Hi, public science museums and city leisure centres keep putting out tenders for a racing simulator that really moves, and we have nothing to offer them. Please design one: a six-axis motion simulator on a Stewart platform, for one seated rider with a steering wheel, pedals and three screens. Plan on 120 a year. It lives indoors (IP20), runs on 220 V single phase and may draw 4.8 kW at most.

It carries 200 kg in the seat. From mid position I want at least 140 mm up and down, 130 mm fore-and-aft and sideways, and 10 degrees each of roll, pitch and yaw, one at a time, with at least 200 mm/s of lifting speed. Parked, it should fit a floor area of 2.3 by 2.3 m. In motion it has to stay under a 2.6 m ceiling. Keep it under 500 kg, because some of these rooms are upstairs. Their floors can't be drilled, so it stands free and mustn't lift a foot even in an emergency stop. Riders are 1.60 to 1.85 m tall and shouldn't have to climb more than 0.5 m in one step. Rider and attendant each need a stop in reach. A power cut must not drop the rider, and the attendant must be able to bring them down without mains. The buyers' own technicians do the repairs, so one kind of spare actuator should fit every position.

We're a sheet and tube steel fabricator with a small turning shop. Our sheet is 1.5 m wide at most, and for this number of machines we won't have press tools or moulds made.

---

## What six legs have to carry

I put the cockpit with seat and screens at about 173 kg, an estimate to be weighed. With the payload, 373 kg moves. Parked, the legs stand 29 degrees from upright, so each carries 373 × 9.81 / (6 × 0.876) = 700 N. An off-centre rider makes that about 800 N. I estimate 1,200 N at worst to hold a pose in a ride and 2,200 N in the worst mix of strokes, which no ride should reach. At mid stroke, 0.5 g of surge briefly adds about 373 × 4.9 / (3 × sin 25°) = 1,440 N.

The other hard case is the emergency stop. Braking from 250 mm/s in 0.08 s is 3.1 m/s², or 0.32 g, on a machine that isn't bolted down.

## Under the ceiling, inside the floor area

| Choice | Taken | Alternative | Why it loses |
|---|---|---|---|
| Cockpit | slung between the legs, deck 416 mm below the upper balls | deck on top of the legs | the deck rises at least 460 mm, and the screens reach about 2.8 m in a ride |
| Screens | on the cockpit | on the floor | 130 mm of sway each side makes 2,027 mm into 2,287 mm, with only 13 mm left for yaw |
| Motor | in line with the screw | beside the barrel, with a belt | a broken belt parts the brake from the screw, and the rider sinks |
| Screw lead | 5 mm | 10 mm | continuous force halves to 1,080 N, below the 1,200 N of a ride |

The in-line motor and its cage cost 190 mm of leg length. A slung cockpit has room for that.

The balls are 1,055 mm apart when parked, and the stroke is 300 mm. Mid stroke lifts the cockpit 168 mm and full stroke 332 mm.

## Keeping the feet down

Six levelling feet at the base's corners put the nearest tipping line 630 mm from the middle. With the load raised, 150 mm aft and its centre of mass at an estimated 1.48 m, the feet lift at (247 × 630 + 373 × 480) / (373 × 1,480) = 0.6 g. The motion controller holds horizontal speed to 250 mm/s. Stopping from there in 0.05 s would make 0.5 g, a thin margin. If the cockpit were also rising at 200 mm/s, such a stop would take 0.41 g off the load's weight, and the feet would lift at (247 × 630 + 373 × 0.59 × 480) / (373 × 1,480) = 0.47 g. So the drives have to ramp down in 0.08 s, not in the model's present 0.05 s: that makes 0.32 g against 0.52 g, and costs 4 mm of stopping distance.

## One leg, used six times

| Demand on a leg | What it gives |
|---|---|
| 1,200 N in a ride | 1.91 N m × 2π / 0.005 m × 0.9 = 2,160 N continuous, rated at 2,150 N |
| 2,640 N in short peaks | 5.7 N m gives 6,440 N |
| hold 2,200 N without power | 3.2 N m brake: about 4,000 N |
| 200 mm/s of lift | 3,000 rpm × 5 mm = 250 mm/s along the leg, at least 269 mm/s upward |
| 5.7 N m through the coupling | rated 10 N m |

The next smaller motor, 400 W and 1.27 N m, would hold about 1,440 N, too close to 1,200 N for continuous use.

Four rods on a 100 mm circle lead the thrust around the motor. A back-to-back pair of 7202 B bearings takes it in both directions. The push rod is 37.96 mm across; at its threaded ends 6,440 N makes 6,440 / 425 mm² = 15 MPa. It runs in a 50 mm bronze bush, and two acetal bands guide the piston. A bronze key in the barrel's slot stops the nut from turning. Polyurethane buffers lie 4 mm beyond each end of the stroke.

The rod ends allow 30 degrees of tilt. Turning each clevis's lugs 15 degrees on their plate shares the tilt between both sides; I estimate 28.5 degrees at most, too near the limit to rely on: each joint's worst pose has to be worked out before release.

## Base and cockpit

The base measures 682 + 850 = 1,532 mm from any long edge to the opposite corner, more than our sheet. One corner is therefore a separate piece, butt-welded on over a cross rail. The pedestals' seats slope 30 degrees, nearly square to the legs.

The cockpit hangs on a ring of 50.8 mm tube. Its wall is 5 mm against the uprights' 3 mm, so that it stays round under their welds. The deck is 730 mm up, so a boarding step stands on the base at 317 mm. The seat slides 160 mm.

## Pieces and how we make them

| Pieces | Material | Process and what it asks |
|---|---|---|
| Base skin and nose, deck, riser | S235, 3 mm | laser, fold, weld; 3.5 mm inside bends |
| Rails, beams, masts | S235 box tube, 2 mm wall | sawn; straight mitres or hole-saw notches |
| Rims, uprights | S235 tube | bent to one radius, 101.6 mm |
| Pedestals, heads, clevises | S235, 3 to 12.7 mm | laser, fold, weld; threads tapped in thick plate |
| Cabinet panels, lid, step wall, sheets of the wheel column | DC01, 1.5 and 1.9 mm | laser, fold, weld |
| Equipment plate | 5052-H32, 4.8 mm | laser, tap |
| Step tread | 5052-H32, 1.9 mm | punched and embossed |
| Window diffusers | polycarbonate, 4 mm | routed |
| Caps, flange, piston | 6061-T6 | turned; mating seats in one chucking |
| Barrel | 6063-T6 | extruded, sawn, ends bored |
| Push rod, tie rods | C45 | rod ground and chromed; tie rods bright bar, threaded at both ends |
| Cage rods, rod plug, retainer | 11SMnPb30 | turned |
| Tip stop | phosphor bronze | turned |
| Cage plate | 6061-T6, 12.7 mm | laser, drill |
| Motion board | FR4 | etched, populated |

The barrel alone justifies a profile of its own: 720 a year is 432 m of one section, and the key slot comes with it.

We buy the motors, drives, ball screws, bearings, rod ends, seat, wheel, pedals, screens and switchgear.

## Power cuts, stops and cables

Six motors at 600 W make 3.6 kW at the shafts. With losses, computer and screens I estimate 22.2 A at 220 V, or 4.88 kW.

There are stop buttons on the cabinet, the rider's shelf and the attendant's pendant. The drives ramp down first; 0.1 s later their torque goes off and the spring brakes close. Without mains, a 24 V battery lifts one chosen brake at a time and that leg sinks slowly on its motor's dynamic braking. Releasing all six together could tip the cockpit over, so the selector can't do it.

Motor cables loop with slack from each leg into the cabinet. One 34 mm conduit, 1,160 mm long between its glands, arches from the cabinet to the deck's nose and carries mains, stop, USB and video.

## Assembly and a leg swap

1. Weld and coat the frames, and wire the equipment plate on the bench.
2. Screw the plate down and lower the cabinet over it.
3. Build the legs complete, and lay the motor leads through the open cabinet.
4. Pin leg 1, prop it, and lower the cockpit onto it from a hoist.
5. Slide each other leg into its lower fork, swing it 4 degrees into the upper one, and pin it.
6. Connect the cables, then fit masts and screens.

A technician parks and props the cockpit, unplugs a leg and draws its two pins.

## Check against the brief

| Target | Verdict |
|---|---|
| 200 kg payload | legs: an estimated 1,200 N in a ride against 2,150 N rated, and 2,640 N in peaks against 6,440 N; the rim's weld life is to be calculated, then tested |
| 140 mm heave | met: 163 mm up, 168 mm down |
| 130 mm surge and sway | met: 150 mm |
| 10 degrees each | met: 12 in roll and yaw, just under 12 in pitch |
| 200 mm/s lift | met: 269 mm/s or more |
| 2.3 × 2.3 m parked | met: 2,027 wide, about 2,050 long over the conduit; the fence stands outside this |
| 2.6 m ceiling | met: about 2.34 m at a side screen's top corner |
| 500 kg | about 420 kg estimated, without the fence; to be weighed |
| 220 V, 4.8 kW | missed by an estimated 0.08 kW with all six motors at full power: the motion controller must cap their sum, which the model doesn't do yet; to be tested |
| Feet stay down | once the ramp is set to 0.08 s, 0.32 g against 0.52 g while rising; to be tested with ballast, also in a power cut, when the brakes may close before the ramp ends: brakes, safety relay and drive logic need a buffered supply for 0.1 s, still missing from the model |
| Riders 1.60 to 1.85 m | to be tested with people |
| Steps of 0.5 m at most | met: 317 and 413 mm; but the step is laid out for 1,200 N and a 200 kg rider brings 1,960 N, so its top plate has to be recalculated and, if too weak, ribbed |
| Stops in reach | fitted on the rider's shelf, cabinet and pendant; a short rider's reach to the shelf is to be tested, and the button brought nearer if it falls short |
| Power cut | brakes hold about 4,000 N against 2,200 N at worst; lowering to be tested |
| One spare actuator | met: six identical legs; the rod ends are turned on their threads to suit a left or right position |
| Indoors, IP20 | to be tested |
| 1.5 m sheet, no press tools or moulds | met for the sheet if a stock turret tool embosses the tread; not met for the barrel, whose profile does need an extrusion die: may we have that one made? |

The main trade-off is in the slung layout. Inside the ride's space I estimate 54 mm between cockpit and barrels. Far outside it, some mixes of strokes would drive the rim or nose into a leg, and the end buffers don't prevent that. The controller has to keep out of those poses, and a second processor watches the encoders and opens the stop circuit. The firmware's limits must be proved in a ballast sweep before delivery. The rim's weld life also remains to be calculated and tested.

A bystander's hand fits into those 54 mm, so the machine needs a free-standing fence out of arm's reach of the moving cockpit, with a gate switch in the stop circuit; it takes floor beyond the 2.3 m, which the buyers have yet to be asked for. In service the pendant hangs on this fence, where the attendant can reach its stop. This need is missed so far: the fence's height and distance, feet that keep it upright on a floor that can't be drilled, and the gate switch's wiring have to be worked out. The model below doesn't have the fence, and no machine may be released without it.

design.py (build123d, millimetres) builds the pieces and their assembly, and ends with product, the parts list, where each made piece names the folder of its shop programs. Its other words: bodies: what moves as one, the first standing still; joins: how the copies of a body hold; joints: a tree, each at 0 in the pose drawn; stops: copies that meet at the end of a range; loops: pins that close a linkage; couples: gears, screws, belts and cables; cables: drawn only; order: each copy with the way it comes from, and how far; show: about six seconds of the product at work; beside: lies by the product; carries: the load of its use; yearly: how many are made in a year; spec: the ratings, loads, sizes and flows of such a product; drives: what moves each axis; tools: tool points with their payload. Part 1 of 4:

FILE: design.py
"""Six-axis, three-screen racing simulator on a Stewart platform. The rider looks along +y; it stands parked."""
import math

from build123d import *


# ---- Stock sheet and plate, and the inside radius to which each is bent
THIN, SHEET, SKIN, PLATE, QUARTER, LUG, SLAB = 1.52, 1.9, 3.04, 4.76, 6.35, 7.94, 12.7
BEND_R = {THIN: 2, SHEET: 2, SKIN: 3.5, PLATE: 5}
CLEAR = {3: 3.4, 4: 4.5, 5: 5.5, 6: 6.6, 8: 9, 10: 11, 20: 21}
PITCH = {3: 0.5, 4: 0.7, 5: 0.8, 6: 1, 8: 1.25, 10: 1.5, 12: 1.75, 16: 2}
THIRDS = (0, 120, 240)
COS30, TAN30 = math.cos(math.radians(30)), math.tan(math.radians(30))

# ---- Base: a hexagon with long sides at the rear, front right and front left
BASE_SIDE, BASE_CORNER = 682, 850  # from the middle to a long and to a short edge
FLOOR_GAP = 60
RAIL, RAIL_WALL, RAIL_R = 38.1, 2, 4  # box tube
SKIN_UNDER = FLOOR_GAP + RAIL
BASE_TOP = SKIN_UNDER + SKIN
LONG_RAIL_AT, SHORT_RAIL_AT = BASE_SIDE - SKIN - RAIL / 2, BASE_CORNER - SKIN - RAIL / 2
CROSS_RAIL_AT, INNER_RAIL_AT = 661, 350
# The feet put the tipping line 630 from the middle. With the rated load raised and 150 aft, they lift at 0.6 g; the motion is held to 0.5 g
FOOT_INSET, FOOT_STUD, FOOT_PLATE = 52, 75, (60, 28)  # from both edges of a corner; the plate's half width and its reach behind the stud
FOOT_SEAT = FLOOR_GAP - SLAB
CASTOR_Y, CASTOR_PLATE, CASTOR_LIFT = (CROSS_RAIL_AT + SHORT_RAIL_AT) / 2, (80, 110), 3  # the feet lift the castors off the floor
CASTOR_SEAT = SKIN_UNDER - SLAB

# ---- Pedestals, drawn at the front corner; their seats are square to the legs
PED_TOP, PED_LOW, PED_CREST, PED_DEPTH = 240, 145, 107, 165
PED_HALF = (BASE_SIDE - BASE_CORNER / 2) / COS30
PED_BACK = BASE_CORNER - PED_DEPTH
SEAT_SLOPE = math.atan((PED_TOP - PED_LOW) / ((PED_HALF - PED_CREST) * COS30))

# ---- Joints: ball centres of the rear right leg, and the clevis that all twelve share
LOWER_BALL_XY, UPPER_BALL = (556, -538), (118, -795, 1146)
PIN_HEIGHT, PIN_HOLE, PIN_L, PIN_THREAD, WASHER = 44, 16, 60, 18, (24, 13, 2.5)  # shoulder screws to ISO 7379
CLEVIS, CLEVIS_HOLES, LUG_GAP, LUG_R = 96, 74, 45, 20  # every screw's head stands 8 or more from a lug: room for a 5.6 fillet and its land
FORK_TURN = 15  # of the lugs on their plate, so that each eye tilts about as far one way as the other
BALL_W, SHIM = 44, (22, 16.1, 0.5)  # shims of 0.2 to 0.8 are chosen to suit the welded gap
EYE_R, EYE_W, BALL_R, BALL_NECK = 27, 15, 19, 21
FEMALE_SHANK, MALE_SHANK = 95, 78

# ---- Cabinet: a regular hexagon of six folded panels
CAB_WALL, CAB_CROWN, CAB_WAIST, CAB_TOP = 510, 436, 269, 394
CAB_RIM, CAB_FOOT, CAB_SCREW_AT, SEAM = 25, 30, 491, 0.89
CLINCH_HOLE = 8.7  # for M6 self-clinching nuts
LID, LID_SCREW_AT, LEDGE_OUT, LEDGE_IN = CAB_CROWN - CAB_RIM - 1.5, 380, 431, 366
LID_PULL, PULL_ROOT, PULL_RELIEF = (140, 35, 15), 8, 3  # width, height and return of the tab at the front edge
LID_RIB_X, LID_RIB_H, LID_HOOK, HOOK_PLAY, LID_SLIDE = (-160, 0, 160), 25, 12, 0.8, 14  # the ribs hook under the rear ledge
WINDOW = [(118, 200), (78, 240), (-78, 240), (-118, 200), (-53, 130), (53, 130)]
CHEVRON_X, CHEVRON_PITCH, CHEVRONS, SLOT_W = 157, 23.5, 5, 5
CHEVRON_ARMS = [((0, 205), (-34, 238)), ((0, 193), (-61, 131))]
VENT_X, VENT_PITCH, VENTS, VENT_L, VENT_ROWS = 60, 14, 10, 30, (44, 97)  # rows: up the slope from the waist
PORT_X, PORT_Z, PORT_D = 269, 141, 26
STOP_AT, STOP_HOLE = (-199, 91), 22.3  # 22 mm button to IEC 60947-5-1
GLAND_AT, BREAKER_AT, BREAKER_WINDOW, BREAKER_HOLES = (66, 202), (-25, 205), (37, 46), 66
FAN_X, FAN_Z, FAN, FAN_DEEP, FAN_HOLES = 150, 190, 120, 25, 105  # 120 mm fans
CONDUIT, CONDUIT_AT, CONDUIT_HOLE = 34, (0, 70), 40.5  # on the front slope; M40 glands
DIFFUSER, DIFFUSER_R, DIFFUSER_HALF, LED_STRIP, LED_AT = 4, 4, [(195, 108), (266, 180), (266, 264)], (440, 10, 3), 468
DIFFUSER_STUDS, DIFFUSER_HOLE = [(x, z) for x in (-130, 0, 130) for z in (119, 252)], 6.6  # M5 flush-head studs under the paint
MAINS_PLUG_AT, CORD = (60, -420, 0), 10  # cord of 3 x 2.5 mm2

# ---- The attendant's pendant. In service it hangs on the barrier, 1 m outside the cockpit's reach; here it is stowed on the front pedestal
PENDANT, PENDANT_Z, PENDANT_PITCH, PENDANT_GLAND, PENDANT_PORT = (200, 70, 50), 140, 46, (20, 22), (60, 460)
GLAND_HOLE = 16.4  # for M16 glands

# ---- Boarding step, drawn at the front corner
STEP_HALF, STEP_IN, STEP_OUT, STEP_TOP, STEP_CLIP, STEP_TOE = 160, 516, 681, 317, (60, 75), (12, 15)
STEP_FLANGE, STEP_SCREW = 34, (140, 560)
TREAD_SCREWS = [(s * x, y) for s in (-1, 1) for x, y in ((146, 531), (90, 666))]
LOZENGE, LOZENGE_R, LOZENGE_PITCH = (20, 4, 1.5), 1.5, 32

# ---- Equipment in the cabinet
TRAY, TRAY_SCREW_AT, BOSS = 440, 400, 26  # every screw on the plate lies under the lid's opening
TRAY_TOP = BASE_TOP + SLAB + PLATE
DRIVE_X, DRIVE_Y, DRIVE, DRIVE_HOLES = (-120, 120, 200, 40, -40, -200), -190, (50, 160, 150), [(0, -87), (0, 87)]
PC_AT, PC, PC_HOLES = (160, 85), (270, 260, 110), [(x, y) for x in (-143, 143) for y in (-100, 100)]
SUPPLY_AT, SUPPLY, SUPPLY_HOLES = (-150, 160), (160, 97, 38), [(-88, 0), (88, 0)]
FILTER_AT, FILTER, FILTER_HOLES = (-130, -20), (100, 56, 45), [(-58, 0), (58, 0)]
RESISTOR_AT, RESISTOR, RESISTOR_HOLES = (0, -345), (180, 40, 22), [(-98, 0), (98, 0)]
BATTERY_AT, BATTERY, BATTERY_HOLES = (283, -135), (90, 110, 95), [(0, -63), (0, 63)]
DIN_RAILS = {"DIN rail": ((-275, -15), 0, 260), "Breaker rail": ((-110, 58), -90, 220)}  # 35 x 7.5 to IEC 60715: place, turn, length
DIN_INSET, MODULE, DIN_TERMINAL, DIN_STEP = 10, 18, 32, 15  # of a rail's screws; a breaker's pitch; a terminal from the rail's middle and under the unit's top
# Rail, places along it, width, height
DIN_UNITS = {"Terminal block": ("DIN rail", [-82], 60, 50), "Contactor": ("DIN rail", [-25], 45, 85), "Safety relay": ("DIN rail", [25], 45, 105),
             "Pendant terminals": ("DIN rail", [82], 60, 50), "Earth terminals": ("Breaker rail", [84], 18, 50),
             "Drive breaker": ("Breaker rail", [MODULE * k - 84 for k in range(6)], MODULE - 0.3, 75),
             "Branch breaker": ("Breaker rail", [MODULE * k + 27 for k in range(3)], MODULE - 0.3, 75)}
BUSBAR, BUSBAR_PIN, JAW_GRIP = (14, 12), (2, 4, 10), 0.04
BOARD_AT, BOARD, BOARD_HOLES, BOARD_LIFT = (-50, 310), (160, 80, 1.6), [(x, y) for x in (-75, -25, 75) for y in (-35, 35)], 10
BOARD_PLUGS = {"permit 2": (-61, -40), "supply": (-42, -40), "lights": (-8, -40), "fans": (10, -40), "permit 1": (58, -40),
               "recover": (-42, 40), "monitor": (-12, 40), "can": (18, 40), "usb": (80, 12)}
EARTH_AT, BASE_EARTH, WALL_EARTH, LID_EARTH = (-260, -195), (-362, -285), (125, 160), (-80, 60)  # plate, base, stop panel and lid
STUD_L, STUD_FLANGE, STUD_HOLE, LUG_T = 12, (7.5, 0.8), 8.4, 1.2  # M6 weld studs to ISO 13918 PT; lugs and feet sit round their flanges, on the sheet
CLAMP, CLAMP_HOLES, CLAMP_AT, CLAMP_SLOT = (34, 12), (-25, 25), (160, 335), (17, 9)  # cable clamps inside the ports
FOOT_T, SOCKET_H = 2, 10
DRIVE_SOCKETS = {name: (0, 20 * k - 70) for k, name in enumerate(("motor", "encoder", "chopper", "bus", "control", "can", "logic", "mains"))}
PC_SOCKETS = {"mains": (-110, -100), **{name: (35 * k - 110, 100) for k, name in enumerate(("board usb", "hub usb", "video 1", "video 2", "video 3"))}}
SUPPLY_SOCKETS, FILTER_SOCKETS = {"mains": (-65, -25), "out": (-65, 25)}, {"in": (35, 0), "out": (-35, 0)}
RESISTOR_SOCKETS, BATTERY_SOCKETS = {"element": (75, 0), "thermal switch": (-75, 0)}, {"in": (22, 32), "out": (-22, 32)}

# ---- Leg: heights along its axis from the lower ball
STROKE, OVERTRAVEL, LEAD = 300, 4, 5  # the drives work within the stroke; the buffers lie beyond it
CLOCK = 30  # each cylinder is turned by this from level
LEG_SWING = 4  # about its lower ball, to leave the upper fork
JAM_NUT, EYE_BOLT = 10, 55
CAGE_Z, CAGE, CAGE_PCD, CAGE_ROD_D, CAGE_STUD = FEMALE_SHANK + JAM_NUT, 92, 100, 12.7, 14
CAGE_FLATS = (11, 10)  # across and long
MOTOR, MOTOR_L, MOTOR_PILOT, MOTOR_PCD, MOTOR_SHAFT, MOTOR_EAR = 60, 158, 50, 70, (14, 30), 8  # 60 mm servo flange
MOTOR_PLUGS, MOTOR_PLUG_X = {"power": -98, "encoder": -142}, 46
FLANGE_Z, FLANGE_D, FLANGE_H = 295, 120, 35
CAP_Z, CAP_D, CAP_H, CAP_NOSE = FLANGE_Z + FLANGE_H, 98, 28, 58
BARREL_Z, BARREL_L, BARREL_D, BARREL_BORE = CAP_Z + CAP_H, 600, 70, 60
SPIGOT_D, SPIGOT_L, ORING_GROOVE = 66, 12, (62.8, 2.5)  # for O-rings 62 x 2
KEY, KEYWAY = (8, 7, 28), (8.4, 32.4)  # key to DIN 6885 A; slot of the barrel's profile, whose bore is drawn to H11
TIE_D, TIE_PCD, TIE_IN, TIE_OUT, TIE_THREAD = 6.35, 84, 12, 10, 17
TIE_END = [(0, 0), (4.6, 0), (6, 0.7), (6, TIE_THREAD + 3), (TIE_D, TIE_THREAD + 3)]
FRONT_Z, FRONT_H, FRONT_LAND = BARREL_Z + BARREL_L, 20, 38.8
COUPLING_Z, COUPLING_D, HUB, JAWS, COUPLING_ROOM, ACCESS_D = 308, 40, 17, 16, 44, 8
ACCESS_TURN, ACCESS_Z, CLAMP_SCREW_AT = 45, COUPLING_Z + 1.5 * HUB + JAWS - CAP_Z, 13  # in line with the screw hub's clamp screw
BEARING_Z, BEARING = 377, (15, 35, 11)  # a matched pair of 7202 B, the outer rings' broad faces together
RETAINER_Z, RETAINER, RETAINER_PINS, RETAINER_PIN_D = BEARING_Z + 2 * BEARING[2], (40, 29, 10), 33.5, 2.5
RETAINER_LIP = (22, 2)  # bore of the lip that backs the buffer, and its height over the bearing
LOCK_NUT, COLLAR, BUFFER_LOW, BUFFER_HIGH = (25, 8), (21, 15.05, 8), (36, 24, 20), (56, 40, 20)
LOCK_NUT_Z, SPARE_THREAD, SCREW_SOCKET = BEARING_Z - COLLAR[2] - LOCK_NUT[1], 2, (5, 6)  # a hexagon key holds the screw against its lock nut
SCREW_D, SCREW_END, NUT = 20, 12, (36, 51)  # ball screw and nut to DIN 69051
NUT_Z, NUT_FLANGE, NUT_PCD, NUT_ANGLES = RETAINER_Z + RETAINER[2] + BUFFER_LOW[2] + OVERTRAVEL, (58, 44, 10), 47, (-45, 0, 45, 135, 180, 225)
GREASE_Z, GREASE_TURN, GREASE_DUCT = NUT_Z + NUT_FLANGE[2] / 2, 22.5, 4  # when parked, the barrel's port faces the duct in the nut's flange
PISTON_Z, PISTON_D, PISTON_H, PISTON_BORE = NUT_Z + NUT_FLANGE[2], 59, 115, 22
NUT_SEAT = (NUT[0] + 0.04, NUT[1] - NUT_FLANGE[2] + 2)
BAND, BAND_AT, KEY_AT, KEY_SEAT = (56.8, 1.55, 10), (20, 98), 64, 24.8
ROD_Z, ROD_D, ROD_BORE, ROD_THREAD, NOSE_L = PISTON_Z + PISTON_H, 37.96, 28.58, 30, 22
PLUG_D, PLUG_H, PLUG_FLATS, PLUG_FLATS_Z, PLUG_BELOW_BALL = 37.8, 22, 32, 8, 47
PLUG_BORE = 8  # the plug's M20 thread ends this far from its lower end
SET_SCREW, SET_SCREW_Z = (6, 8), 8  # in the plug's side, on the eye's shank
BUSH, SEAL, WIPER = (48, 38.06, 50), (46, 6), (48, 7)
BUSH_PRESS, WIPER_PRESS = 0.05, 0.2  # by which they are larger than their seats
NOSE_Z = ROD_Z + STROKE + OVERTRAVEL + BUFFER_HIGH[2]
TIP_Z, TIP, TIP_PINS, TIP_PIN_D = ROD_Z + NOSE_L + STROKE + OVERTRAVEL + 6, (28.2, 15), 20, 4
FINE = 1.5  # pitch of the M20, M30 and M40 threads
EDGE = 0.5  # lead-in on turned pieces

# ---- Motor cables: diameter, and place in the port. They hang through these corners, given as for the rear legs, with slack for every pose
MOTOR_CABLES, INLINE_PLUG, SLEEVE = {"power": (9, 3), "encoder": (6, -5)}, (18, 50), 16
LEFT_HANG, RIGHT_HANG = [(-372, -690, 240), (-300, -715, 175), (-PORT_X, -600, PORT_Z)], [(480, -612, 112), (PORT_X, -600, PORT_Z)]
HANG_R = 70
HANGS = [LEFT_HANG, [(505, -690, 175), (450, -745, 105), (345, -720, 105), (PORT_X, -600, PORT_Z)], *[LEFT_HANG, RIGHT_HANG] * 2]

# ---- Cockpit
TUBE, TUBE_WALL, TUBE_BEND, COPE_R = 50.8, 3, 101.6, 25.5
RIM_WALL = 5  # thicker than the uprights, so that the rim stays round under their welds
RIM_Z, RIM_SHORT, RIM_LONG = 705, 490, 445
DECK_TOP = RIM_Z + TUBE / 2
DECK_INSET = 12.2
BEAM_X, DECK_TIES = 120, (-250, 250)
BEAM_Z, BEAM_END = DECK_TOP - SKIN - RAIL / 2, 14  # sawn this far from the rim's middle, then notched
NOSE_FRONT, NOSE_HALF = 770, (235, 172)  # the deck's nose under the column; half its width at the rim and at the front
NOSE_APRON, NOSE_GLAND_Z, NOSE_PORT_Y = (45, 80), 688, 712  # the front skirt is deeper at the conduit's gland
UPRIGHT_X, UPRIGHT_LEAN, UPRIGHT_EAR, HEAD_Z = 158, 15, 12.5, 1246
HEAD_OUT, HEAD_IN, HEAD_TOP, HEAD_BOTTOM, HEAD_SLOPE, HEAD_EAR = -882, -719, 1261, 1136, 38, 26.5
HEAD_REACH = 68.2  # of each seat, up its slope from the clevis to the tube
RISER_HALF, RISER_REAR, RISER_FRONT, RISER_TOP, RISER_FLANGE = 215, -450, -100, 890, 44
RISER_WINDOW, RISER_SLOT, RISER_PITCH, RISER_ROWS = (185, 758, 868), (26, 9), 37, (770, 795, 820, 845)
RISER_LEDGE = (167, 110)  # half width and depth of the flange over the rear window
LEDGE_HOLES, LEDGE_HOLE = [(-92, -365), (92, -365)], 9  # plugged holes for a narrower seat
RISER_BOLTS = [(x, y) for y in (RISER_REAR + 26, RISER_FRONT - 26) for x in (-165, 165)]
RUNNER_X = (-190, 190)
SEAT_BOLTS = [(x, y) for x in RUNNER_X for y in (-385, -165)]  # four M8
LOCK_WASHER = (13.5, 8.7, 2.5)
WELD_NUT = {8: (14, 6.5, 10.5, 0.9), 10: (17, 8, 12.5, 1.15)}  # DIN 929: across flats, height, hole for the collar, and the collar's height
BELT_Y, BELT_Z, BELT_W, BELT_T, BELT_LEAN = -345, 866, 48, 3, 45  # anchored behind the lap over the seat's whole travel
ANCHOR_L, BELT_HALF, BELT_L = 24, 240, 310
# Seat back: height, rear face, half width, depth of the bolsters, thickness in the middle
SEAT_BACK = [(914, -440, 205, 170, 72), (960, -452, 216, 205, 78), (1080, -475, 220, 225, 80), (1200, -497, 208, 195, 76),
             (1310, -518, 205, 190, 72), (1400, -534, 206, 200, 70), (1450, -543, 192, 182, 70), (1500, -551, 150, 122, 70),
             (1545, -557, 126, 106, 70), (1578, -556, 102, 88, 66), (1593, -546, 62, 60, 50)]
# Cushion: place along y, half width, height of the middle and of the bolsters
CUSHION = [(-410, 160, 960, 970), (-310, 205, 965, 1010), (-200, 226, 973, 1040), (-80, 232, 985, 1058), (10, 228, 995, 1052),
           (70, 210, 995, 1025), (100, 170, 978, 995)]
SEAT_RAIL, SEAT_RAIL_Y, SEAT_TRAVEL = (36, 400, 22), -235, (-70, 90)  # the seat slides on locking runners
RUNNER, RUNNER_LUG, RUNNER_PLAY = [(15, 0), (15, 3), (8, 3), (8, 9), (13, 9), (13, 17)], (10, 20, 4), 0.05  # half section, and the end stop on it
SEAT_LEVER, SEAT_LEVER_Y = [(200, 914), (220, 914), (227, 903), (227, 845), (221, 845), (221, 900), (217, 906), (200, 906)], (-210, -186)
PIPING_D, PIPING_AT = 6, 0.14  # seams of the back panel, as a share of the way round the backrest
COLUMN_FACE, COLUMN_BACK, COLUMN_HALF, COLUMN_NECK, COLUMN_WIDE = 680, 755, 163, 1100, 287
COLUMN_LEAN = 12  # of the face above its crease, toward the rider
LOW_PORT, BACK_PORT, HIGH_PORT, SMALL_PORT, WIDE_PORT = 775, 1115, 1225, 20, 36
SHELF_HALF, SHELF_NEAR, SHELF_FAR, SHELF_TOP, SHELF_LIP = 293, 360, 762, 1311, 31
SHELF_CUT = (190, 560)  # half its width at the near edge, and where it reaches its full width
WHEEL_AT, WHEEL_HOLES, WHEEL_TILT, WHEEL_R = (0, 445), [(x, y) for x in (-70, 70) for y in (-50, 50)], 20, 125
WHEEL_HUB, WHEEL_PLATE_HALF, WHEEL_PLATE_NEAR, ARM_ROOT, ARM_TIP = (0, -80, 70), 90, 378, 100, 20
# The pads lie 750 to 905 from the hip over the seat's travel: knees open to 110 degrees or more for riders of 1.55 to 1.88 m
PEDALS_AT, PEDAL_HOLES, PEDAL_X, PEDAL_PIVOT = (0, 470), [(x, y) for x in (-80, 80) for y in (-80, 80)], 70, (45, 40)
PEDAL_BASE, PEDAL_TRAVEL = (250, 220), 15  # a 306 long shoe then ends 17 short of the column
SPEAKER_AT, SPEAKER, SPEAKER_HOLES = (0, 615), (474, 70, 76), [(-200, -15), (200, -15)]
RIDER_STOP_AT = (152, 400)
HUB_Z, HUB_BOX, HUB_HOLES, COCKPIT_EARTH = 925, (200, 130, 85), [(x, y) for x in (-110, 110) for y in (-45, 45)], (70, 770)
HUB_NEAR, HUB_FAR = COLUMN_BACK + 28, COLUMN_BACK + 66  # its two rows of sockets
# Leads in the conduit: diameter, and angle on a circle of 18
LEADS = {"mains": (8, 90), "stop": (5, 30), "hub usb": (5, 150), "video 1": (7, 210), "video 2": (7, 270), "video 3": (7, 330)}
LEAD_CIRCLE, GLAND_THREAD, GLAND_INSERT, GLAND_H = 18, 13, 20, 45
SCREEN_LEADS, STRAP_AT = (53, -43, 43), -45  # their places beside the centre crank
SCREEN_SOCKET = (170, 130)  # from the middle and from the lower edge
SCREEN, SCREEN_Y, SCREEN_Z, BEZEL, SCREEN_DEPTH = (868, 500), 812, 1398, 11, 42
SIDE_SCREEN_AT, SIDE_SCREEN_TURN = (439, 806), 49.5  # inner corner of the right screen
VESA, VESA_PLATE, VESA_GAP = 200, 240, 5  # VESA 200 x 200, M6
VESA_SLOT, VESA_WASHER, VESA_SPACER = (20, 10), (17, 6.4, 3), (18, 6.4)  # the slots set a screen's height and level
MAST_W, MAST_KNEE, MAST_TOP = 76.2, 1360, 1770
CENTRE_KNEE = 1330
MAST_FOOT, MAST_FOOT_Y, MAST_BOLTS = (140, 105), 22.5, [(x, y) for x in (-55, 55) for y in (-12, 58)]  # from the crank's middle
MAST_HOLE, MAST_WASHER = 13, (21, 8.4, 4)  # the wide holes let a mast swing 2 degrees each way
MAST_BEHIND = SCREEN_DEPTH + VESA_GAP + SKIN + RAIL / 2
SIDE_CRANK, CENTRE_CRANK = MAST_KNEE - HEAD_TOP - QUARTER, SCREEN_Y + MAST_BEHIND - COLUMN_BACK - SLAB - QUARTER
RECEIVER, RECEIVER_X, SCREEN_KEY, SCREEN_KEY_X = (170, 14, 26), 130, (12, 5), (325, 350)
REFLECTOR, HEAD_REFLECTOR, BASE_REFLECTOR = (20, 1.5), (-58, 1186), (60, -114)

BOTTOM = (Align.CENTER, Align.CENTER, Align.MIN)


# ======================================================================== geometry that follows from the sizes
def turn(p, angle):
    return Vector(p).rotate(Axis.Z, angle)


def polar(r, angle):
    return (r * math.cos(math.radians(angle)), r * math.sin(math.radians(angle)))


def circle_of(pcd, angles):
    return [polar(pcd / 2, a) for a in angles]


def square_of(side):
    return [(x * side / 2, y * side / 2) for x in (-1, 1) for y in (-1, 1)]


def both_sides(half):
    """An outline that is symmetric about x = 0, from the corners of its right half."""
    return [*half, *[(-p[0], *p[1:]) for p in reversed(half)]]


def edge_half(own, other):
    """Half the length of a hexagon's edge that lies `own` from the middle, between edges that lie `other` from it."""
    return (other - own / 2) / COS30


def frame(origin, z, y):
    z = Vector(z).normalized()
    return Plane(origin, x_dir=Vector(y).cross(z).normalized(), z_dir=z).location


def sided(p, side):
    x, y, z = p
    return Vector(side * x, y, z)


CORNERS, SIDES = (45, 135, 225, 315), (0, 90, 180, 270)
LOWER_SEAT = Vector(-COS30 * math.sin(SEAT_SLOPE), -math.sin(SEAT_SLOPE) / 2, math.cos(SEAT_SLOPE))
CREST = turn((PED_CREST, BASE_CORNER, PED_TOP), 240)
LOWER_BALL = Vector(*LOWER_BALL_XY, PED_TOP + (PIN_HEIGHT - (Vector(*LOWER_BALL_XY, PED_TOP) - CREST).dot(LOWER_SEAT)) / LOWER_SEAT.Z)
UPPER_SEAT = Vector(math.sin(math.radians(HEAD_SLOPE)), 0, -math.cos(math.radians(HEAD_SLOPE)))
UP_SLOPE = Vector(-UPPER_SEAT.Z, 0, UPPER_SEAT.X)
UPPER_FOOT = Vector(UPPER_BALL) - UPPER_SEAT * PIN_HEIGHT
HEAD_KEEL = UPPER_FOOT - UP_SLOPE * ((UPPER_FOOT.Z - HEAD_BOTTOM) / UP_SLOPE.Z)
HEAD_EAVE = UPPER_FOOT + UP_SLOPE * HEAD_REACH
LEG_L = (Vector(UPPER_BALL) - LOWER_BALL).length
PLUG_Z = round(LEG_L - PLUG_BELOW_BALL - PLUG_H)
ROD_L = PLUG_Z - ROD_Z
TIE_L = FRONT_Z + FRONT_H + TIE_OUT - CAP_Z + TIE_IN
CAGE_ROD_L = FLANGE_Z - CAGE_Z - SLAB

# Legs 1 to 6: rear left, rear right, right, front right, front left, left
LEG_PLACES = [(side, angle) for angle in THIRDS for side in (-1, 1)]
LOWER_CLEVISES = [Rot(0, 0, a) * frame(sided(LOWER_BALL - LOWER_SEAT * PIN_HEIGHT, s), sided(LOWER_SEAT, s), (-s / 2, COS30, 0)) for s, a in LEG_PLACES]
UPPER_CLEVISES = [Rot(0, 0, a) * frame(sided(UPPER_FOOT, s), sided(UPPER_SEAT, s), (0, 1, 0)) for s, a in LEG_PLACES]
CLEVISES = LOWER_CLEVISES + UPPER_CLEVISES
FORKS = [at * Rot(0, 0, hand * s * FORK_TURN) for hand, clevises in ((-1, LOWER_CLEVISES), (1, UPPER_CLEVISES)) for at, (s, _) in zip(clevises, LEG_PLACES)]
LEG_WAY = (Vector(UPPER_BALL) - LOWER_BALL).normalized()
# A leg's x points to its underside, its y lies level
LEGS = [Rot(0, 0, a) * frame(sided(LOWER_BALL, s), sided(LEG_WAY, s), (1 / 2, -s * COS30, 0)) for s, a in LEG_PLACES]
CYLINDERS = [leg * Rot(0, 0, CLOCK) for leg in LEGS]
LOWER_EYES = [frame(leg.position, Plane(leg).z_dir, Plane(fork).y_dir) for leg, fork in zip(LEGS, FORKS[:6])]
UPPER_EYES = [frame((leg * Pos(0, 0, LEG_L)).position, -Plane(leg).z_dir, Plane(fork).y_dir) for leg, fork in zip(LEGS, FORKS[6:])]

SKIN_CORNERS = [turn((s * edge_half(BASE_SIDE, BASE_CORNER - SKIN), -BASE_SIDE, BASE_TOP), a) for s, a in LEG_PLACES]
SKIN_SEAM = [Vector(s * edge_half(CROSS_RAIL_AT, BASE_SIDE), CROSS_RAIL_AT, BASE_TOP) for s in (-1, 1)]
WINDOW_FACETS, FAN_FACET, STOP_FACET, PLAIN_FACET = THIRDS, 180, 300, 60
STEP_CORNER = 240
WALL_PLANE = Plane((0, -CAB_WALL, 0), x_dir=(1, 0, 0), z_dir=(0, -1, 0))
SLOPE_PLANE = Plane((0, -CAB_WALL, CAB_WAIST), x_dir=(1, 0, 0), z_dir=(0, CAB_WAIST - CAB_TOP, CAB_WALL - CAB_CROWN))
LID_SCREWS = circle_of(2 * LID_SCREW_AT, (30, 150))
CAB_SCREWS = circle_of(2 * CAB_SCREW_AT, range(30, 360, 60))
STEP_SCREWS = [tuple(turn((s * STEP_SCREW[0], STEP_SCREW[1], 0), STEP_CORNER))[:2] for s in (-1, 1)]
CLAMPS = [Rot(0, 0, a) * Pos(s * CLAMP_AT[0], -CLAMP_AT[1], TRAY_TOP) for s, a in LEG_PLACES]
CLAMP_SCREWS = [tuple((at * Pos(x, 0)).position)[:2] for at in CLAMPS for x in CLAMP_HOLES]
TRAY_SCREWS = [(0, 0), *circle_of(2 * TRAY_SCREW_AT, range(0, 360, 60))]


def spread(at, holes):
    return [(at[0] + x, at[1] + y) for x, y in holes]


TRAY_M4 = [*[p for x in DRIVE_X for p in spread((x, DRIVE_Y), DRIVE_HOLES)], *spread(PC_AT, PC_HOLES), *spread(SUPPLY_AT, SUPPLY_HOLES),
           *spread(FILTER_AT, FILTER_HOLES), *spread(RESISTOR_AT, RESISTOR_HOLES), *spread(BATTERY_AT, BATTERY_HOLES)]
DIN_PLACES = {name: Pos(*at, TRAY_TOP) * Rot(0, 0, angle) for name, (at, angle, _) in DIN_RAILS.items()}
DIN_HOLES = {name: [(0, s * (length / 2 - DIN_INSET)) for s in (-1, 1)] for name, (_, _, length) in DIN_RAILS.items()}
DIN_SCREWS = [tuple((DIN_PLACES[name] * Pos(*p)).position)[:2] for name in DIN_RAILS for p in DIN_HOLES[name]]
SHELF_M6 = [*spread(WHEEL_AT, WHEEL_HOLES), *spread(SPEAKER_AT, SPEAKER_HOLES)]
PEDAL_SCREWS = spread(PEDALS_AT, PEDAL_HOLES)
FAN_SCREWS = [p for s in (-1, 1) for p in spread((s * FAN_X, FAN_Z), square_of(FAN_HOLES))]
BREAKER_SCREWS = spread(BREAKER_AT, [(0, -BREAKER_HOLES / 2), (0, BREAKER_HOLES / 2)])


def rim_corners(inset=0):
    """Right half of the deck's outline, from the rear to the front."""
    short, long = RIM_SHORT - inset, RIM_LONG - inset
    return [(edge_half(short, long), -short), ((short + long) / 2 / COS30, short - long), (edge_half(long, short), long)]


RIM_SEAM = polar(RIM_SHORT, 30)  # between the uprights of a side head
REAR_RIM_PATH, FRONT_RIM_PATH = both_sides([RIM_SEAM, *rim_corners()[1::-1]]), both_sides([RIM_SEAM, rim_corners()[2]])
LEAN = Vector(0, -math.sin(math.radians(UPRIGHT_LEAN)), math.cos(math.radians(UPRIGHT_LEAN)))
RIM_REAR = Vector(0, -RIM_SHORT, RIM_Z)
UPRIGHT_PATH = [RIM_REAR + LEAN * UPRIGHT_EAR, RIM_REAR + LEAN * ((HEAD_Z - RIM_Z) / LEAN.Z), Vector(0, HEAD_OUT, HEAD_Z)]
STEP_OUTLINE = both_sides([(STEP_HALF, STEP_IN), (STEP_HALF, STEP_OUT - STEP_CLIP[1]), (STEP_HALF - STEP_CLIP[0], STEP_OUT)])
STEP_WALL_TOP = STEP_TOP - SHEET - PLATE
LOZENGES = [((i - 3.5) * LOZENGE_PITCH, STEP_IN + 32 + j * LOZENGE_PITCH, 45 if (i + j) % 2 else 135)
            for j in range(4) for i in range(8) if j < 3 or 1 < i < 6]

SIDE_SCREEN_MIDDLE = Vector(*SIDE_SCREEN_AT, SCREEN_Z) + turn((SCREEN[0] / 2, 0, 0), -SIDE_SCREEN_TURN)
SCREENS = [Pos(0, SCREEN_Y, SCREEN_Z), *[Pos(sided(SIDE_SCREEN_MIDDLE, s)) * Rot(0, 0, -s * SIDE_SCREEN_TURN) for s in (-1, 1)]]
# At a mast's knee: x up the mast, y toward the rider
KNEES = [screen * Plane((0, MAST_BEHIND, z - SCREEN_Z), x_dir=(0, 0, 1), z_dir=(1, 0, 0)).location for screen, z in zip(SCREENS, (CENTRE_KNEE, MAST_KNEE, MAST_KNEE))]
# Under a mast's foot: z away from its seat, y away from the crank's lean
MAST_FEET = [Pos(0, COLUMN_BACK + SLAB, CENTRE_KNEE - CENTRE_CRANK) * Rot(-90, 0, 0),
             *[screen * Pos(0, MAST_BEHIND - SIDE_CRANK, HEAD_TOP - SCREEN_Z) * Rot(0, 0, 180) for screen in SCREENS[1:]]]
HEAD_TOPS = [Rot(0, 0, a) * Pos(0, (HEAD_OUT + HEAD_IN) / 2, HEAD_TOP - LUG / 2) for a in THIRDS]
# On a screen plate's front face: z toward the rider
VESAS = [screen * Plane((0, SCREEN_DEPTH + VESA_GAP, SCREEN[1] / 2), x_dir=(1, 0, 0), z_dir=(0, -1, 0)).location for screen in SCREENS]

# Sawn box tubes: width, height, from, to, mitre at the start, mitre at the end
RAILS = {"Long rail": edge_half(LONG_RAIL_AT, SHORT_RAIL_AT), "Short rail": edge_half(SHORT_RAIL_AT, LONG_RAIL_AT),
         "Cross rail": edge_half(CROSS_RAIL_AT, LONG_RAIL_AT - RAIL / 2), "Inner rail": edge_half(INNER_RAIL_AT, CROSS_RAIL_AT - RAIL / 2)}
SAWN = {"Long rail": (RAIL, RAIL, -RAILS["Long rail"], RAILS["Long rail"], 30, -30),
        "Short rail": (RAIL, RAIL, -RAILS["Short rail"], RAILS["Short rail"], -30, 30),
        "Cross rail": (RAIL, RAIL, -RAILS["Cross rail"], RAILS["Cross rail"], 30, -30),
        "Inner rail": (RAIL, RAIL, -RAILS["Inner rail"], RAILS["Inner rail"], -30, 30),
        "Deck beam": (RAIL, RAIL, BEAM_END - RIM_SHORT, RIM_LONG - BEAM_END, 0, 0),
        "Nose beam": (RAIL, RAIL, RIM_LONG + BEAM_END, NOSE_FRONT - 7, 0, 0),
        "Deck tie": (RAIL, RAIL, -BEAM_X + RAIL / 2, BEAM_X - RAIL / 2, 0, 0),
        "Screen mast": (RAIL, MAST_W, 0, MAST_TOP - MAST_KNEE, 22.5, 0),
        "Side crank": (RAIL, MAST_W, -SIDE_CRANK * math.sqrt(2), 0, -45, -22.5),
        "Centre crank": (RAIL, MAST_W, -CENTRE_CRANK * math.sqrt(2), 0, 45, -22.5)}


# ======================================================================== features that many pieces share
def flat_face(corners):
    return Face(Wire.make_polygon([Vector(p) for p in corners]))


def fold(faces, t, outward):
    """Adds folded sheet of thickness t behind flat outside faces. Each is (corners, the number of the face that it is bent from)."""
    r = BEND_R[t]
    outlines = [[Vector(p) for p in corners] for corners, _ in faces]
    normals, bends = [Vector(outward).normalized()], []

    def trimmed(outline, at, inward):
        kept = []
        for a, b in zip(outline, outline[1:] + outline[:1]):
            u, v = (a - at).dot(inward), (b - at).dot(inward)
            kept += [a] * (u >= 0) + ([a + (b - a) * (u / (u - v))] if u * v < 0 else [])
        return kept

    def into(outline, at, along):
        away = sum(outline, Vector()) / len(outline) - at
        return (away - along * away.dot(along)).normalized()

    for k, (corners, parent) in enumerate(faces[1:], 1):
        normal = normals[parent]
        a, b = [p for p in outlines[k] if abs((p - outlines[parent][0]).dot(normal)) < 1e-6]
        back, on = into(outlines[parent], a, (b - a).normalized()), into(outlines[k], a, (b - a).normalized())
        along = back.cross(normal)
        normals.append(on.cross(along))
        angle = normal.get_angle(normals[k])
        radius = r + t if on.dot(normal) < 0 else -r
        setback = abs(radius) * math.tan(math.radians(angle / 2))
        outlines[parent], outlines[k] = trimmed(outlines[parent], a + back * setback, back), trimmed(outlines[k], a + on * setback, on)
        bends.append((parent, k, a, back, on, along, setback, angle, radius))
    for outline, normal in zip(outlines, normals):
        extrude(flat_face(outline), t, dir=-normal)
    for parent, k, a, back, on, along, setback, angle, radius in bends:
        spans = [[(p - a).dot(along) for p in outlines[i] if abs((p - a).dot(way) - setback) < 1e-6] for i, way in ((parent, back), (k, on))]
        ends = [a + back * setback + along * s for s in (max(map(min, spans)), min(map(max, spans)))]
        inward = -normals[parent]
        section = flat_face([*ends, ends[1] + inward * t, ends[0] + inward * t])
        add(Solid.revolve(section, angle, Axis(ends[0] + inward * radius, normals[parent].cross(normals[k]))))


def turned(profile, mode=Mode.ADD):
    """Revolves (diameter, z) corners about z."""
    revolve(flat_face([(d / 2, 0, z) for d, z in profile]), Axis.Z, mode=mode)


def ring(outer, inner, z0, z1, mode=Mode.ADD):
    turned([(inner, z0), (outer, z0), (outer, z1), (inner, z1)], mode)


def block(x, y, z, mode=Mode.ADD):
    with Locations((x[0], y[0], z[0])):
        Box(x[1] - x[0], y[1] - y[0], z[1] - z[0], align=Align.MIN, mode=mode)


def pierce(plane, points, d, depth):
    """Round holes that go into the plane."""
    with Locations(*[plane.location * Pos(x, y) for x, y in points]):
        Cylinder(d / 2, depth, align=(Align.CENTER, Align.CENTER, Align.MAX), mode=Mode.SUBTRACT)


def level(z, up=1):
    return Plane((0, 0, z), x_dir=(1, 0, 0), z_dir=(0, 0, up))


def tap_drill(size):
    return round(size - PITCH[size] + 0.001, 1)


def tapped(plane, points, size, depth):
    """Blind tapped holes, drilled three pitches deeper."""
    pierce(plane, points, size, depth)
    core, floor = tap_drill(size) / 2, -depth - 3 * PITCH[size]
    tip = Solid.revolve(flat_face([(0, 0, 0), (core, 0, 0), (core, 0, floor), (0, 0, floor - core * math.tan(math.radians(20)))]), 360, Axis.Z)
    add([plane.location * Pos(x, y) * tip for x, y in points], mode=Mode.SUBTRACT)


def hexagon(af, z0, z1, mode=Mode.ADD):
    extrude(flat_face([(*polar(af / 2 / COS30, a), z0) for a in range(0, 360, 60)]), z1 - z0, dir=(0, 0, 1), mode=mode)


def box_tube(name):
    w, h, start, end, first, last = SAWN[name]
    with BuildPart() as tube:
        with BuildSketch(Plane.YZ.offset(start - w)):
            RectangleRounded(w, h, RAIL_R)
            RectangleRounded(w - 2 * RAIL_WALL, h - 2 * RAIL_WALL, RAIL_R - RAIL_WALL, mode=Mode.SUBTRACT)
        extrude(amount=end - start + 2 * w)
        for at, mitre, keep in ((start, first, Keep.TOP), (end, last, Keep.BOTTOM)):
            split(bisect_by=Plane((at, 0, 0), z_dir=(*polar(1, -mitre), 0)), keep=keep)
    return tube.part


def bent_tube(corners, wall):
    with BuildPart() as tube:
        with BuildLine() as path:
            FilletPolyline(*corners, radius=TUBE_BEND)
        with BuildSketch(Plane(corners[0], z_dir=Vector(corners[1]) - Vector(corners[0]))):
            Circle(TUBE / 2)
            Circle(TUBE / 2 - wall, mode=Mode.SUBTRACT)
        sweep(path=path.line)
    return tube.part


# ======================================================================== base
def base_sheet(outline, skirts):
    """The base's top through the corners of its outline, with a skirt folded down from each listed edge."""
    faces = [(outline, None)]
    for a, b in skirts:
        along = (b - a).normalized()
        forward = along * math.copysign((BEND_R[SKIN] + SKIN) * TAN30, along.Y)
        a, b = [p + (along * gap if p in SKIN_CORNERS else forward) for p, gap in ((a, 2), (b, -2))]
        faces.append(([a, b, (b.X, b.Y, FLOOR_GAP), (a.X, a.Y, FLOOR_GAP)], 0))
    fold(faces, SKIN, (0, 0, 1))


def make_base_skin():
    c, (left, right) = SKIN_CORNERS, SKIN_SEAM
    with BuildPart() as skin:
        base_sheet([*c[:3], right, left, c[5]], [(c[0], c[1]), (c[2], right), (left, c[5])])
        pierce(level(BASE_TOP), CAB_SCREWS + STEP_SCREWS, CLEAR[6], SKIN)
        pierce(level(BASE_TOP), [PENDANT_PORT], GLAND_HOLE, SKIN)
    return skin.part


def make_base_nose():
    c, (left, right) = SKIN_CORNERS, SKIN_SEAM
    with BuildPart() as nose:  # the skin is wider than a sheet, so its front corner is butt-welded on over a cross rail
        base_sheet([right, c[3], c[4], left], [(right, c[3]), (c[4], left)])
    return nose.part


def make_long_rail():
    return box_tube("Long rail")


def make_short_rail():
    return box_tube("Short rail")


def make_cross_rail():
    return box_tube("Cross rail")


def make_inner_rail():
    return box_tube("Inner rail")


def make_foot_plate():
    half, back = FOOT_PLATE
    apex = (FOOT_INSET - SKIN - RAIL / 2) / COS30  # where the middles of the two rails cross
    with BuildPart() as plate:
        with BuildSketch() as outline:
            Polygon((0, apex), (-half, apex - half * TAN30), (-half, -back), (half, -back), (half, apex - half * TAN30), align=None)
            fillet(outline.vertices(), 5)
            Circle(16 / 2, mode=Mode.SUBTRACT)  # M16 for the levelling foot
        extrude(amount=SLAB)
    return plate.part


def make_castor_plate():
    with BuildPart() as plate:
        with BuildSketch():
            RectangleRounded(*CASTOR_PLATE, 8)
            Circle(12 / 2, mode=Mode.SUBTRACT)  # M12 for the castor's stem
        extrude(amount=SLAB)
    return plate.part


def make_pedestal_cover():
    outer, inner = BASE_CORNER - SKIN, PED_BACK + SKIN

    def at(side, half, y, z):
        return (side * (half - (BASE_CORNER - y) * TAN30), y, z)

    faces = [([at(s, PED_CREST, y, PED_TOP) for s, y in ((1, inner), (1, outer), (-1, outer), (-1, inner))], None)]
    for s in (1, -1):
        seat_end, skirt_end = outer - PLATE * math.sin(SEAT_SLOPE) / 2, outer - PLATE / 2
        faces.append(([at(s, PED_CREST, inner, PED_TOP), at(s, PED_CREST, seat_end, PED_TOP), at(s, PED_HALF, seat_end, PED_LOW), at(s, PED_HALF, inner, PED_LOW)], 0))
        faces.append(([at(s, PED_HALF, y, z) for y, z in ((inner, PED_LOW), (skirt_end, PED_LOW), (skirt_end, BASE_TOP), (inner, BASE_TOP))], len(faces) - 1))
    with BuildPart() as cover:
        fold(faces, PLATE, (0, 0, 1))
        for clevis in LOWER_CLEVISES[3:5]:
            pierce(Plane(clevis), square_of(CLEVIS_HOLES), CLEAR[10], PLATE)
    return cover.part


def pedestal_wall(y, z0):
    narrower = (BASE_CORNER - y) * TAN30
    with BuildPart() as wall:
        with BuildSketch(Plane.XZ.offset(-y)) as outline:
            Polygon(*both_sides([(PED_HALF - narrower, z0), (PED_HALF - narrower, PED_LOW), (PED_CREST - narrower, PED_TOP)]), align=None)
            fillet(outline.vertices().filter_by(lambda v: v.Y > z0 + 1), 10)
        extrude(amount=SKIN)
    return wall.part


def make_pedestal_face():
    return pedestal_wall(BASE_CORNER, FLOOR_GAP)


def make_pedestal_back():
    return pedestal_wall(PED_BACK + SKIN, BASE_TOP)


def make_pedestal_rib():
    with BuildPart() as rib:
        with BuildSketch(Plane.YZ.offset(-PLATE / 2)):
            with Locations((BASE_CORNER - PED_DEPTH / 2, BASE_TOP)):
                Rectangle(PED_DEPTH - 30, PED_TOP - PLATE - BASE_TOP, align=(Align.CENTER, Align.MIN))
        extrude(amount=PLATE)
    return rib.part


def make_nut_plate():
    with BuildPart() as plate:
        with BuildSketch():
            RectangleRounded(CLEVIS + 4, CLEVIS + 4, 13)
            with Locations(*square_of(CLEVIS_HOLES)):
                Circle(10 / 2, mode=Mode.SUBTRACT)  # M10
        extrude(amount=SLAB)
    return plate.part


def make_clevis_plate():
    with BuildPart() as plate:
        with BuildSketch():
            RectangleRounded(CLEVIS, CLEVIS, 11)
            with Locations(*square_of(CLEVIS_HOLES)):
                Circle(CLEAR[10] / 2, mode=Mode.SUBTRACT)
        extrude(amount=LUG)
    return plate.part


def make_clevis_lug():
    with BuildPart() as lug:
        with BuildSketch():
            Circle(LUG_R)
            Rectangle(2 * LUG_R, PIN_HEIGHT - LUG, align=(Align.CENTER, Align.MAX))
            Circle(PIN_HOLE / 2, mode=Mode.SUBTRACT)
        extrude(amount=LUG)
    return lug.part

def make_step_wall():
    (clip_x, clip_y), (toe_x, toe_y), top = STEP_CLIP, STEP_TOE, STEP_WALL_TOP
    faces = [(both_sides([(STEP_HALF - toe_x, STEP_OUT, BASE_TOP), (STEP_HALF - clip_x, STEP_OUT, top)]), None)]
    for s in (1, -1):
        n = len(faces)
        facet = [(STEP_HALF - toe_x, STEP_OUT, BASE_TOP), (STEP_HALF - clip_x, STEP_OUT, top), (STEP_HALF, STEP_OUT - clip_y, top), (STEP_HALF, STEP_OUT - toe_y, BASE_TOP)]
        side = [*facet[2:], (STEP_HALF, STEP_IN, BASE_TOP), (STEP_HALF, STEP_IN, top)]
        foot = [(x, y, BASE_TOP) for x, y in ((STEP_HALF, STEP_IN), (STEP_HALF, STEP_OUT - clip_y), (STEP_HALF - STEP_FLANGE, STEP_OUT - clip_y), (STEP_HALF - STEP_FLANGE, STEP_IN))]
        for low, high in ((0, 1), (3, 2)):  # the leaning facet ends a little higher, so that its inner edge clears the base
            facet[low] = Vector(facet[low]) + (Vector(facet[high]) - facet[low]).normalized()
        faces += [([sided(p, s) for p in face], parent) for face, parent in ((facet, 0), (side, n), (foot, n + 1))]
    with BuildPart() as wall:
        fold(faces, SHEET, (0, 1, 0))
        pierce(level(BASE_TOP + SHEET), both_sides([STEP_SCREW]), CLINCH_HOLE, SHEET)
    return wall.part


def make_step_top():
    with BuildPart() as top:
        with BuildSketch(Plane.XY.offset(STEP_WALL_TOP)):
            Polygon(*STEP_OUTLINE, align=None)
            with Locations(*TREAD_SCREWS):
                Circle(4 / 2, mode=Mode.SUBTRACT)  # M4
        extrude(amount=PLATE)
    return top.part


def make_step_tread():
    length, width, height = LOZENGE
    with BuildPart() as bump:
        with BuildSketch():
            RectangleRounded(length + 2 * height, width + 2 * height, LOZENGE_R + height)
        extrude(amount=height, taper=45)
    with BuildPart() as tread:
        with BuildSketch():
            Polygon(*STEP_OUTLINE, align=None)
            with Locations(*TREAD_SCREWS):
                Circle(CLEAR[4] / 2, mode=Mode.SUBTRACT)
        extrude(amount=SHEET)
        add([Pos(x, y, SHEET) * Rot(0, 0, a) * bump.part for x, y, a in LOZENGES])
        add([Pos(x, y, 0) * Rot(0, 0, a) * bump.part for x, y, a in LOZENGES], mode=Mode.SUBTRACT)
    return tread.part


# ======================================================================== cabinet
def cabinet_panel():
    """Wall, slope, rim and foot of the rear facet."""
    def band(a, b, gap):
        return both_sides([(y * TAN30 - gap, -y, z) for y, z in (a, b)])

    floor, waist, crown = (CAB_WALL, BASE_TOP), (CAB_WALL, CAB_WAIST), (CAB_CROWN, CAB_TOP)
    fold([(band(floor, waist, SEAM), None), (band(waist, crown, SEAM), 0), (band(crown, (CAB_CROWN - CAB_RIM, CAB_TOP), SEAM / 2), 1),
          (band(floor, (CAB_WALL - CAB_FOOT, BASE_TOP), SEAM / 2), 0)], THIN, (0, -1, 0))
    pierce(level(BASE_TOP + THIN), [(0, -CAB_SCREW_AT)], CLINCH_HOLE, THIN)


def make_plain_panel():
    with BuildPart() as panel:
        cabinet_panel()
    return panel.part


def make_window_panel():
    with BuildPart() as panel:
        cabinet_panel()
        with BuildSketch(WALL_PLANE):
            Polygon(*WINDOW, align=None)
            for s in (-1, 1):
                for k in range(CHEVRONS):
                    for arm in CHEVRON_ARMS:
                        a, b = [Vector(s * (CHEVRON_X + k * CHEVRON_PITCH + x), z) for x, z in arm]
                        SlotCenterPoint((a + b) / 2, b, SLOT_W)
        extrude(amount=-THIN, mode=Mode.SUBTRACT)
        with BuildSketch(SLOPE_PLANE):
            with Locations(*[(s * (VENT_X + k * VENT_PITCH), y) for s in (-1, 1) for k in range(VENTS) for y in VENT_ROWS]):
                SlotOverall(VENT_L, SLOT_W, rotation=90)
        extrude(amount=-THIN, mode=Mode.SUBTRACT)
        pierce(WALL_PLANE, both_sides([(PORT_X, PORT_Z)]), PORT_D, THIN)
        pierce(WALL_PLANE, DIFFUSER_STUDS, 5, THIN)
    return panel.part


def make_stop_panel():
    with BuildPart() as panel:
        cabinet_panel()
        pierce(SLOPE_PLANE, [STOP_AT], STOP_HOLE, THIN)
        pierce(WALL_PLANE, [GLAND_AT], GLAND_HOLE, THIN)
        pierce(WALL_PLANE, BREAKER_SCREWS, CLEAR[4], THIN)
        with BuildSketch(WALL_PLANE):
            with Locations(BREAKER_AT):
                RectangleRounded(*BREAKER_WINDOW, 1)
        extrude(amount=-THIN, mode=Mode.SUBTRACT)
    return panel.part


def make_fan_panel():
    with BuildPart() as panel:
        cabinet_panel()
        with BuildSketch(WALL_PLANE):
            for s in (-1, 1):
                for x in range(-50, 51, 10):
                    with Locations((s * FAN_X + x, FAN_Z)):
                        SlotOverall(round(2 * math.sqrt(56 ** 2 - x ** 2)), 6, rotation=90)
        extrude(amount=-THIN, mode=Mode.SUBTRACT)
        pierce(WALL_PLANE, FAN_SCREWS, CLEAR[4], THIN)
        pierce(SLOPE_PLANE, [CONDUIT_AT], CONDUIT_HOLE, THIN)
    return panel.part


def make_lid_ledge():
    with BuildPart() as ledge:
        with BuildSketch():
            RegularPolygon(LEDGE_OUT, 6, major_radius=False)
            RegularPolygon(LEDGE_IN, 6, major_radius=False, mode=Mode.SUBTRACT)
            with Locations(*LID_SCREWS):
                Circle(CLINCH_HOLE / 2, mode=Mode.SUBTRACT)
        extrude(amount=SKIN)
    return ledge.part


def make_lid():
    width, high, back = LID_PULL
    root = LID - PULL_ROOT
    path = [(root, 0), (LID, 0), (LID, high), (LID - back, high)]
    with BuildPart() as lid:
        with BuildSketch() as outline:
            RegularPolygon(LID, 6, major_radius=False)
            fillet(outline.vertices(), 5)
            with Locations((0, LID)):
                Rectangle(width + 2 * PULL_RELIEF, 2 * PULL_ROOT, mode=Mode.SUBTRACT)
            with Locations(*LID_SCREWS):
                Circle(CLEAR[6] / 2, mode=Mode.SUBTRACT)
        extrude(amount=THIN)
        fold([(both_sides([(width / 2, *a), (width / 2, *b)]), k - 1) for k, (a, b) in enumerate(zip(path, path[1:]))], THIN, (0, 0, -1))
    return lid.part


def make_lid_rib():
    front, rear, hook = LEDGE_IN - LID_SLIDE - 2, 3 - LEDGE_IN, -LEDGE_IN - LID_HOOK
    throat = -SKIN - HOOK_PLAY
    with BuildPart() as rib:
        with BuildSketch(Plane.YZ):
            Polygon((front, 0), (rear, 0), (rear, throat), (hook + 5, throat), (hook, throat - 2), (hook, -LID_RIB_H),
                    (front - LID_RIB_H, -LID_RIB_H), (front, -8), align=None)
        extrude(amount=PLATE / 2, both=True)
    return rib.part


def make_diffuser():
    with BuildPart() as diffuser:
        with BuildSketch() as outline:
            Polygon(*both_sides(DIFFUSER_HALF), align=None)
            fillet(outline.vertices(), DIFFUSER_R)
            with Locations(*DIFFUSER_STUDS):
                Circle(DIFFUSER_HOLE / 2, mode=Mode.SUBTRACT)
        extrude(amount=DIFFUSER)
    return diffuser.part


def make_equipment_plate():
    with BuildPart() as plate:
        with BuildSketch() as outline:
            RegularPolygon(TRAY, 6, major_radius=False)
            fillet(outline.vertices(), 60)
        extrude(amount=PLATE)
        pierce(level(PLATE), TRAY_SCREWS, CLEAR[5], PLATE)
        pierce(level(PLATE), [*TRAY_M4, *CLAMP_SCREWS, *DIN_SCREWS, EARTH_AT], 4, PLATE)  # M4
        pierce(level(PLATE), spread(BOARD_AT, BOARD_HOLES), 3, PLATE)  # M3
    return plate.part


def make_plate_boss():
    with BuildPart() as boss:
        with BuildSketch():
            RectangleRounded(BOSS, BOSS, 4)
            Circle(5 / 2, mode=Mode.SUBTRACT)  # M5
        extrude(amount=SLAB)
    return boss.part


def make_motion_board():
    with BuildPart() as board:
        with BuildSketch():
            RectangleRounded(*BOARD[:2], 3)
            with Locations(*BOARD_HOLES):
                Circle(3.2 / 2, mode=Mode.SUBTRACT)
        extrude(amount=BOARD[2])
    return board.part


# ======================================================================== leg: turned outlines as (diameter, z), each piece from its own seat
def stud(size, shoulder, length, way, pitch):
    """A male thread with its relief and lead, from the shoulder to the tip."""
    core, relief = round(size - 1.5 * pitch, 1), min(3, 2 * pitch)
    return [(core, shoulder), (core, shoulder + way * relief), (size, shoulder + way * relief),
            (size, shoulder + way * (length - pitch)), (size - 2 * pitch, shoulder + way * length)]


def spigot(shoulder, way):
    """The barrel's seat on a cap, with its O-ring groove, from the shoulder to the cap's nose."""
    d, (floor, width) = SPIGOT_D - 0.08, ORING_GROOVE
    steps = [(d, 0), (d, 4), (floor, 4), (floor, 4 + width), (d, 4 + width), (d, SPIGOT_L - 1), (d - 2, SPIGOT_L), (CAP_NOSE, SPIGOT_L)]
    return [(d, shoulder + way * z) for d, z in steps]


ORING_AT = 4 + ORING_GROOVE[1] / 2
CAP_TOP, CAP_SEAT, CAP_PILOT = RETAINER_Z + RETAINER[2] - CAP_Z, BEARING_Z - CAP_Z, 4
CAP_PILOT_D, CAP_SEAT_END = MOTOR_PILOT - 0.04, CAP_SEAT + 2 * BEARING[2] - 0.5
FRONT_NOSE = NOSE_Z - FRONT_Z
CAGE_TAP, TIE_TAP, MOTOR_TAP, PISTON_TAP, ROD_TAP = 16, 14, 12, 12, NOSE_L + 3


def spanner_flats(across, z0, z1):
    for s in (-1, 1):
        block(sorted((s * across / 2, s * across)), (-across, across), (z0, z1), Mode.SUBTRACT)


def make_cage_plate():
    with BuildPart() as plate:
        with BuildSketch():
            RectangleRounded(CAGE, CAGE, 9)
            Circle(CLEAR[20] / 2, mode=Mode.SUBTRACT)
            with Locations(*circle_of(CAGE_PCD, CORNERS)):
                Circle(CLEAR[8] / 2, mode=Mode.SUBTRACT)
        extrude(amount=SLAB)
    return plate.part


def make_cage_rod():
    with BuildPart() as rod:
        turned([(0, 0), (CAGE_ROD_D - 2 * EDGE, 0), (CAGE_ROD_D, EDGE), (CAGE_ROD_D, CAGE_ROD_L), *stud(8, CAGE_ROD_L, CAGE_STUD, 1, PITCH[8]), (0, CAGE_ROD_L + CAGE_STUD)])
        tapped(level(0, -1), [(0, 0)], 8, CAGE_TAP)
        spanner_flats(CAGE_FLATS[0], 0, CAGE_FLATS[1])
    return rod.part


def make_tie_rod():
    with BuildPart() as rod:
        turned([*TIE_END, *[(d, TIE_L - z) for d, z in reversed(TIE_END)]])
    return rod.part


def make_motor_flange():
    with BuildPart() as flange:
        turned([(MOTOR_PILOT + 2 * EDGE, 0), (FLANGE_D - 2, 0), (FLANGE_D, 1), (FLANGE_D, FLANGE_H - 1), (FLANGE_D - 2, FLANGE_H),
                (MOTOR_PILOT + 2 * EDGE, FLANGE_H), (MOTOR_PILOT, FLANGE_H - EDGE), (MOTOR_PILOT, EDGE)])
        tapped(level(0, -1), circle_of(MOTOR_PCD, CORNERS), 5, MOTOR_TAP)
        tapped(level(0, -1), circle_of(CAGE_PCD, CORNERS), 8, CAGE_TAP)
        tapped(level(FLANGE_H), circle_of(TIE_PCD, SIDES), 6, TIE_TAP)
    return flange.part


def make_bearing_cap():
    pilot, thread, seat_end = CAP_PILOT_D, RETAINER[0], CAP_SEAT_END
    with BuildPart() as cap:
        turned([(pilot - 2 * EDGE, -CAP_PILOT), (pilot, EDGE - CAP_PILOT), (pilot, 0), (CAP_D - 2, 0), (CAP_D, 1), (CAP_D, CAP_H - 1), (CAP_D - 2, CAP_H),
                *spigot(CAP_H, 1), (CAP_NOSE, CAP_TOP - 1), (CAP_NOSE - 2, CAP_TOP),
                (thread, CAP_TOP), (thread, seat_end + 3), (thread + 0.5, seat_end + 3), (thread + 0.5, seat_end),
                (BEARING[1] + 2 * EDGE, seat_end), (BEARING[1], seat_end - EDGE), (BEARING[1], CAP_SEAT), (RETAINER[1], CAP_SEAT),
                (RETAINER[1], CAP_SEAT - 6), (COUPLING_ROOM, CAP_SEAT - 6), (COUPLING_ROOM, -CAP_PILOT)])
        pierce(level(CAP_H), circle_of(TIE_PCD, SIDES), CLEAR[6], CAP_H)
        with Locations(Rot(0, 0, ACCESS_TURN) * Pos(0, CLAMP_SCREW_AT, ACCESS_Z) * Rot(0, 90, 0)):
            Cylinder(ACCESS_D / 2, CAP_D, align=BOTTOM, mode=Mode.SUBTRACT)  # for the coupling's key, and breather
    return cap.part


def make_retainer():
    (outer, inner, high), (bore, lip) = RETAINER, RETAINER_LIP
    with BuildPart() as retainer:
        turned([(inner, 0), (outer - 2, 0), (outer, 1), (outer, high - 1), (outer - 2, high), (bore, high), (bore, lip), (inner, lip)])
        pierce(level(high), circle_of(RETAINER_PINS, (0, 180)), RETAINER_PIN_D, high)  # for a pin spanner
    return retainer.part


GREASE_PORT = Rot(0, 0, GREASE_TURN) * Pos(BARREL_D / 2, 0, GREASE_Z - BARREL_Z) * Rot(0, 90, 0)
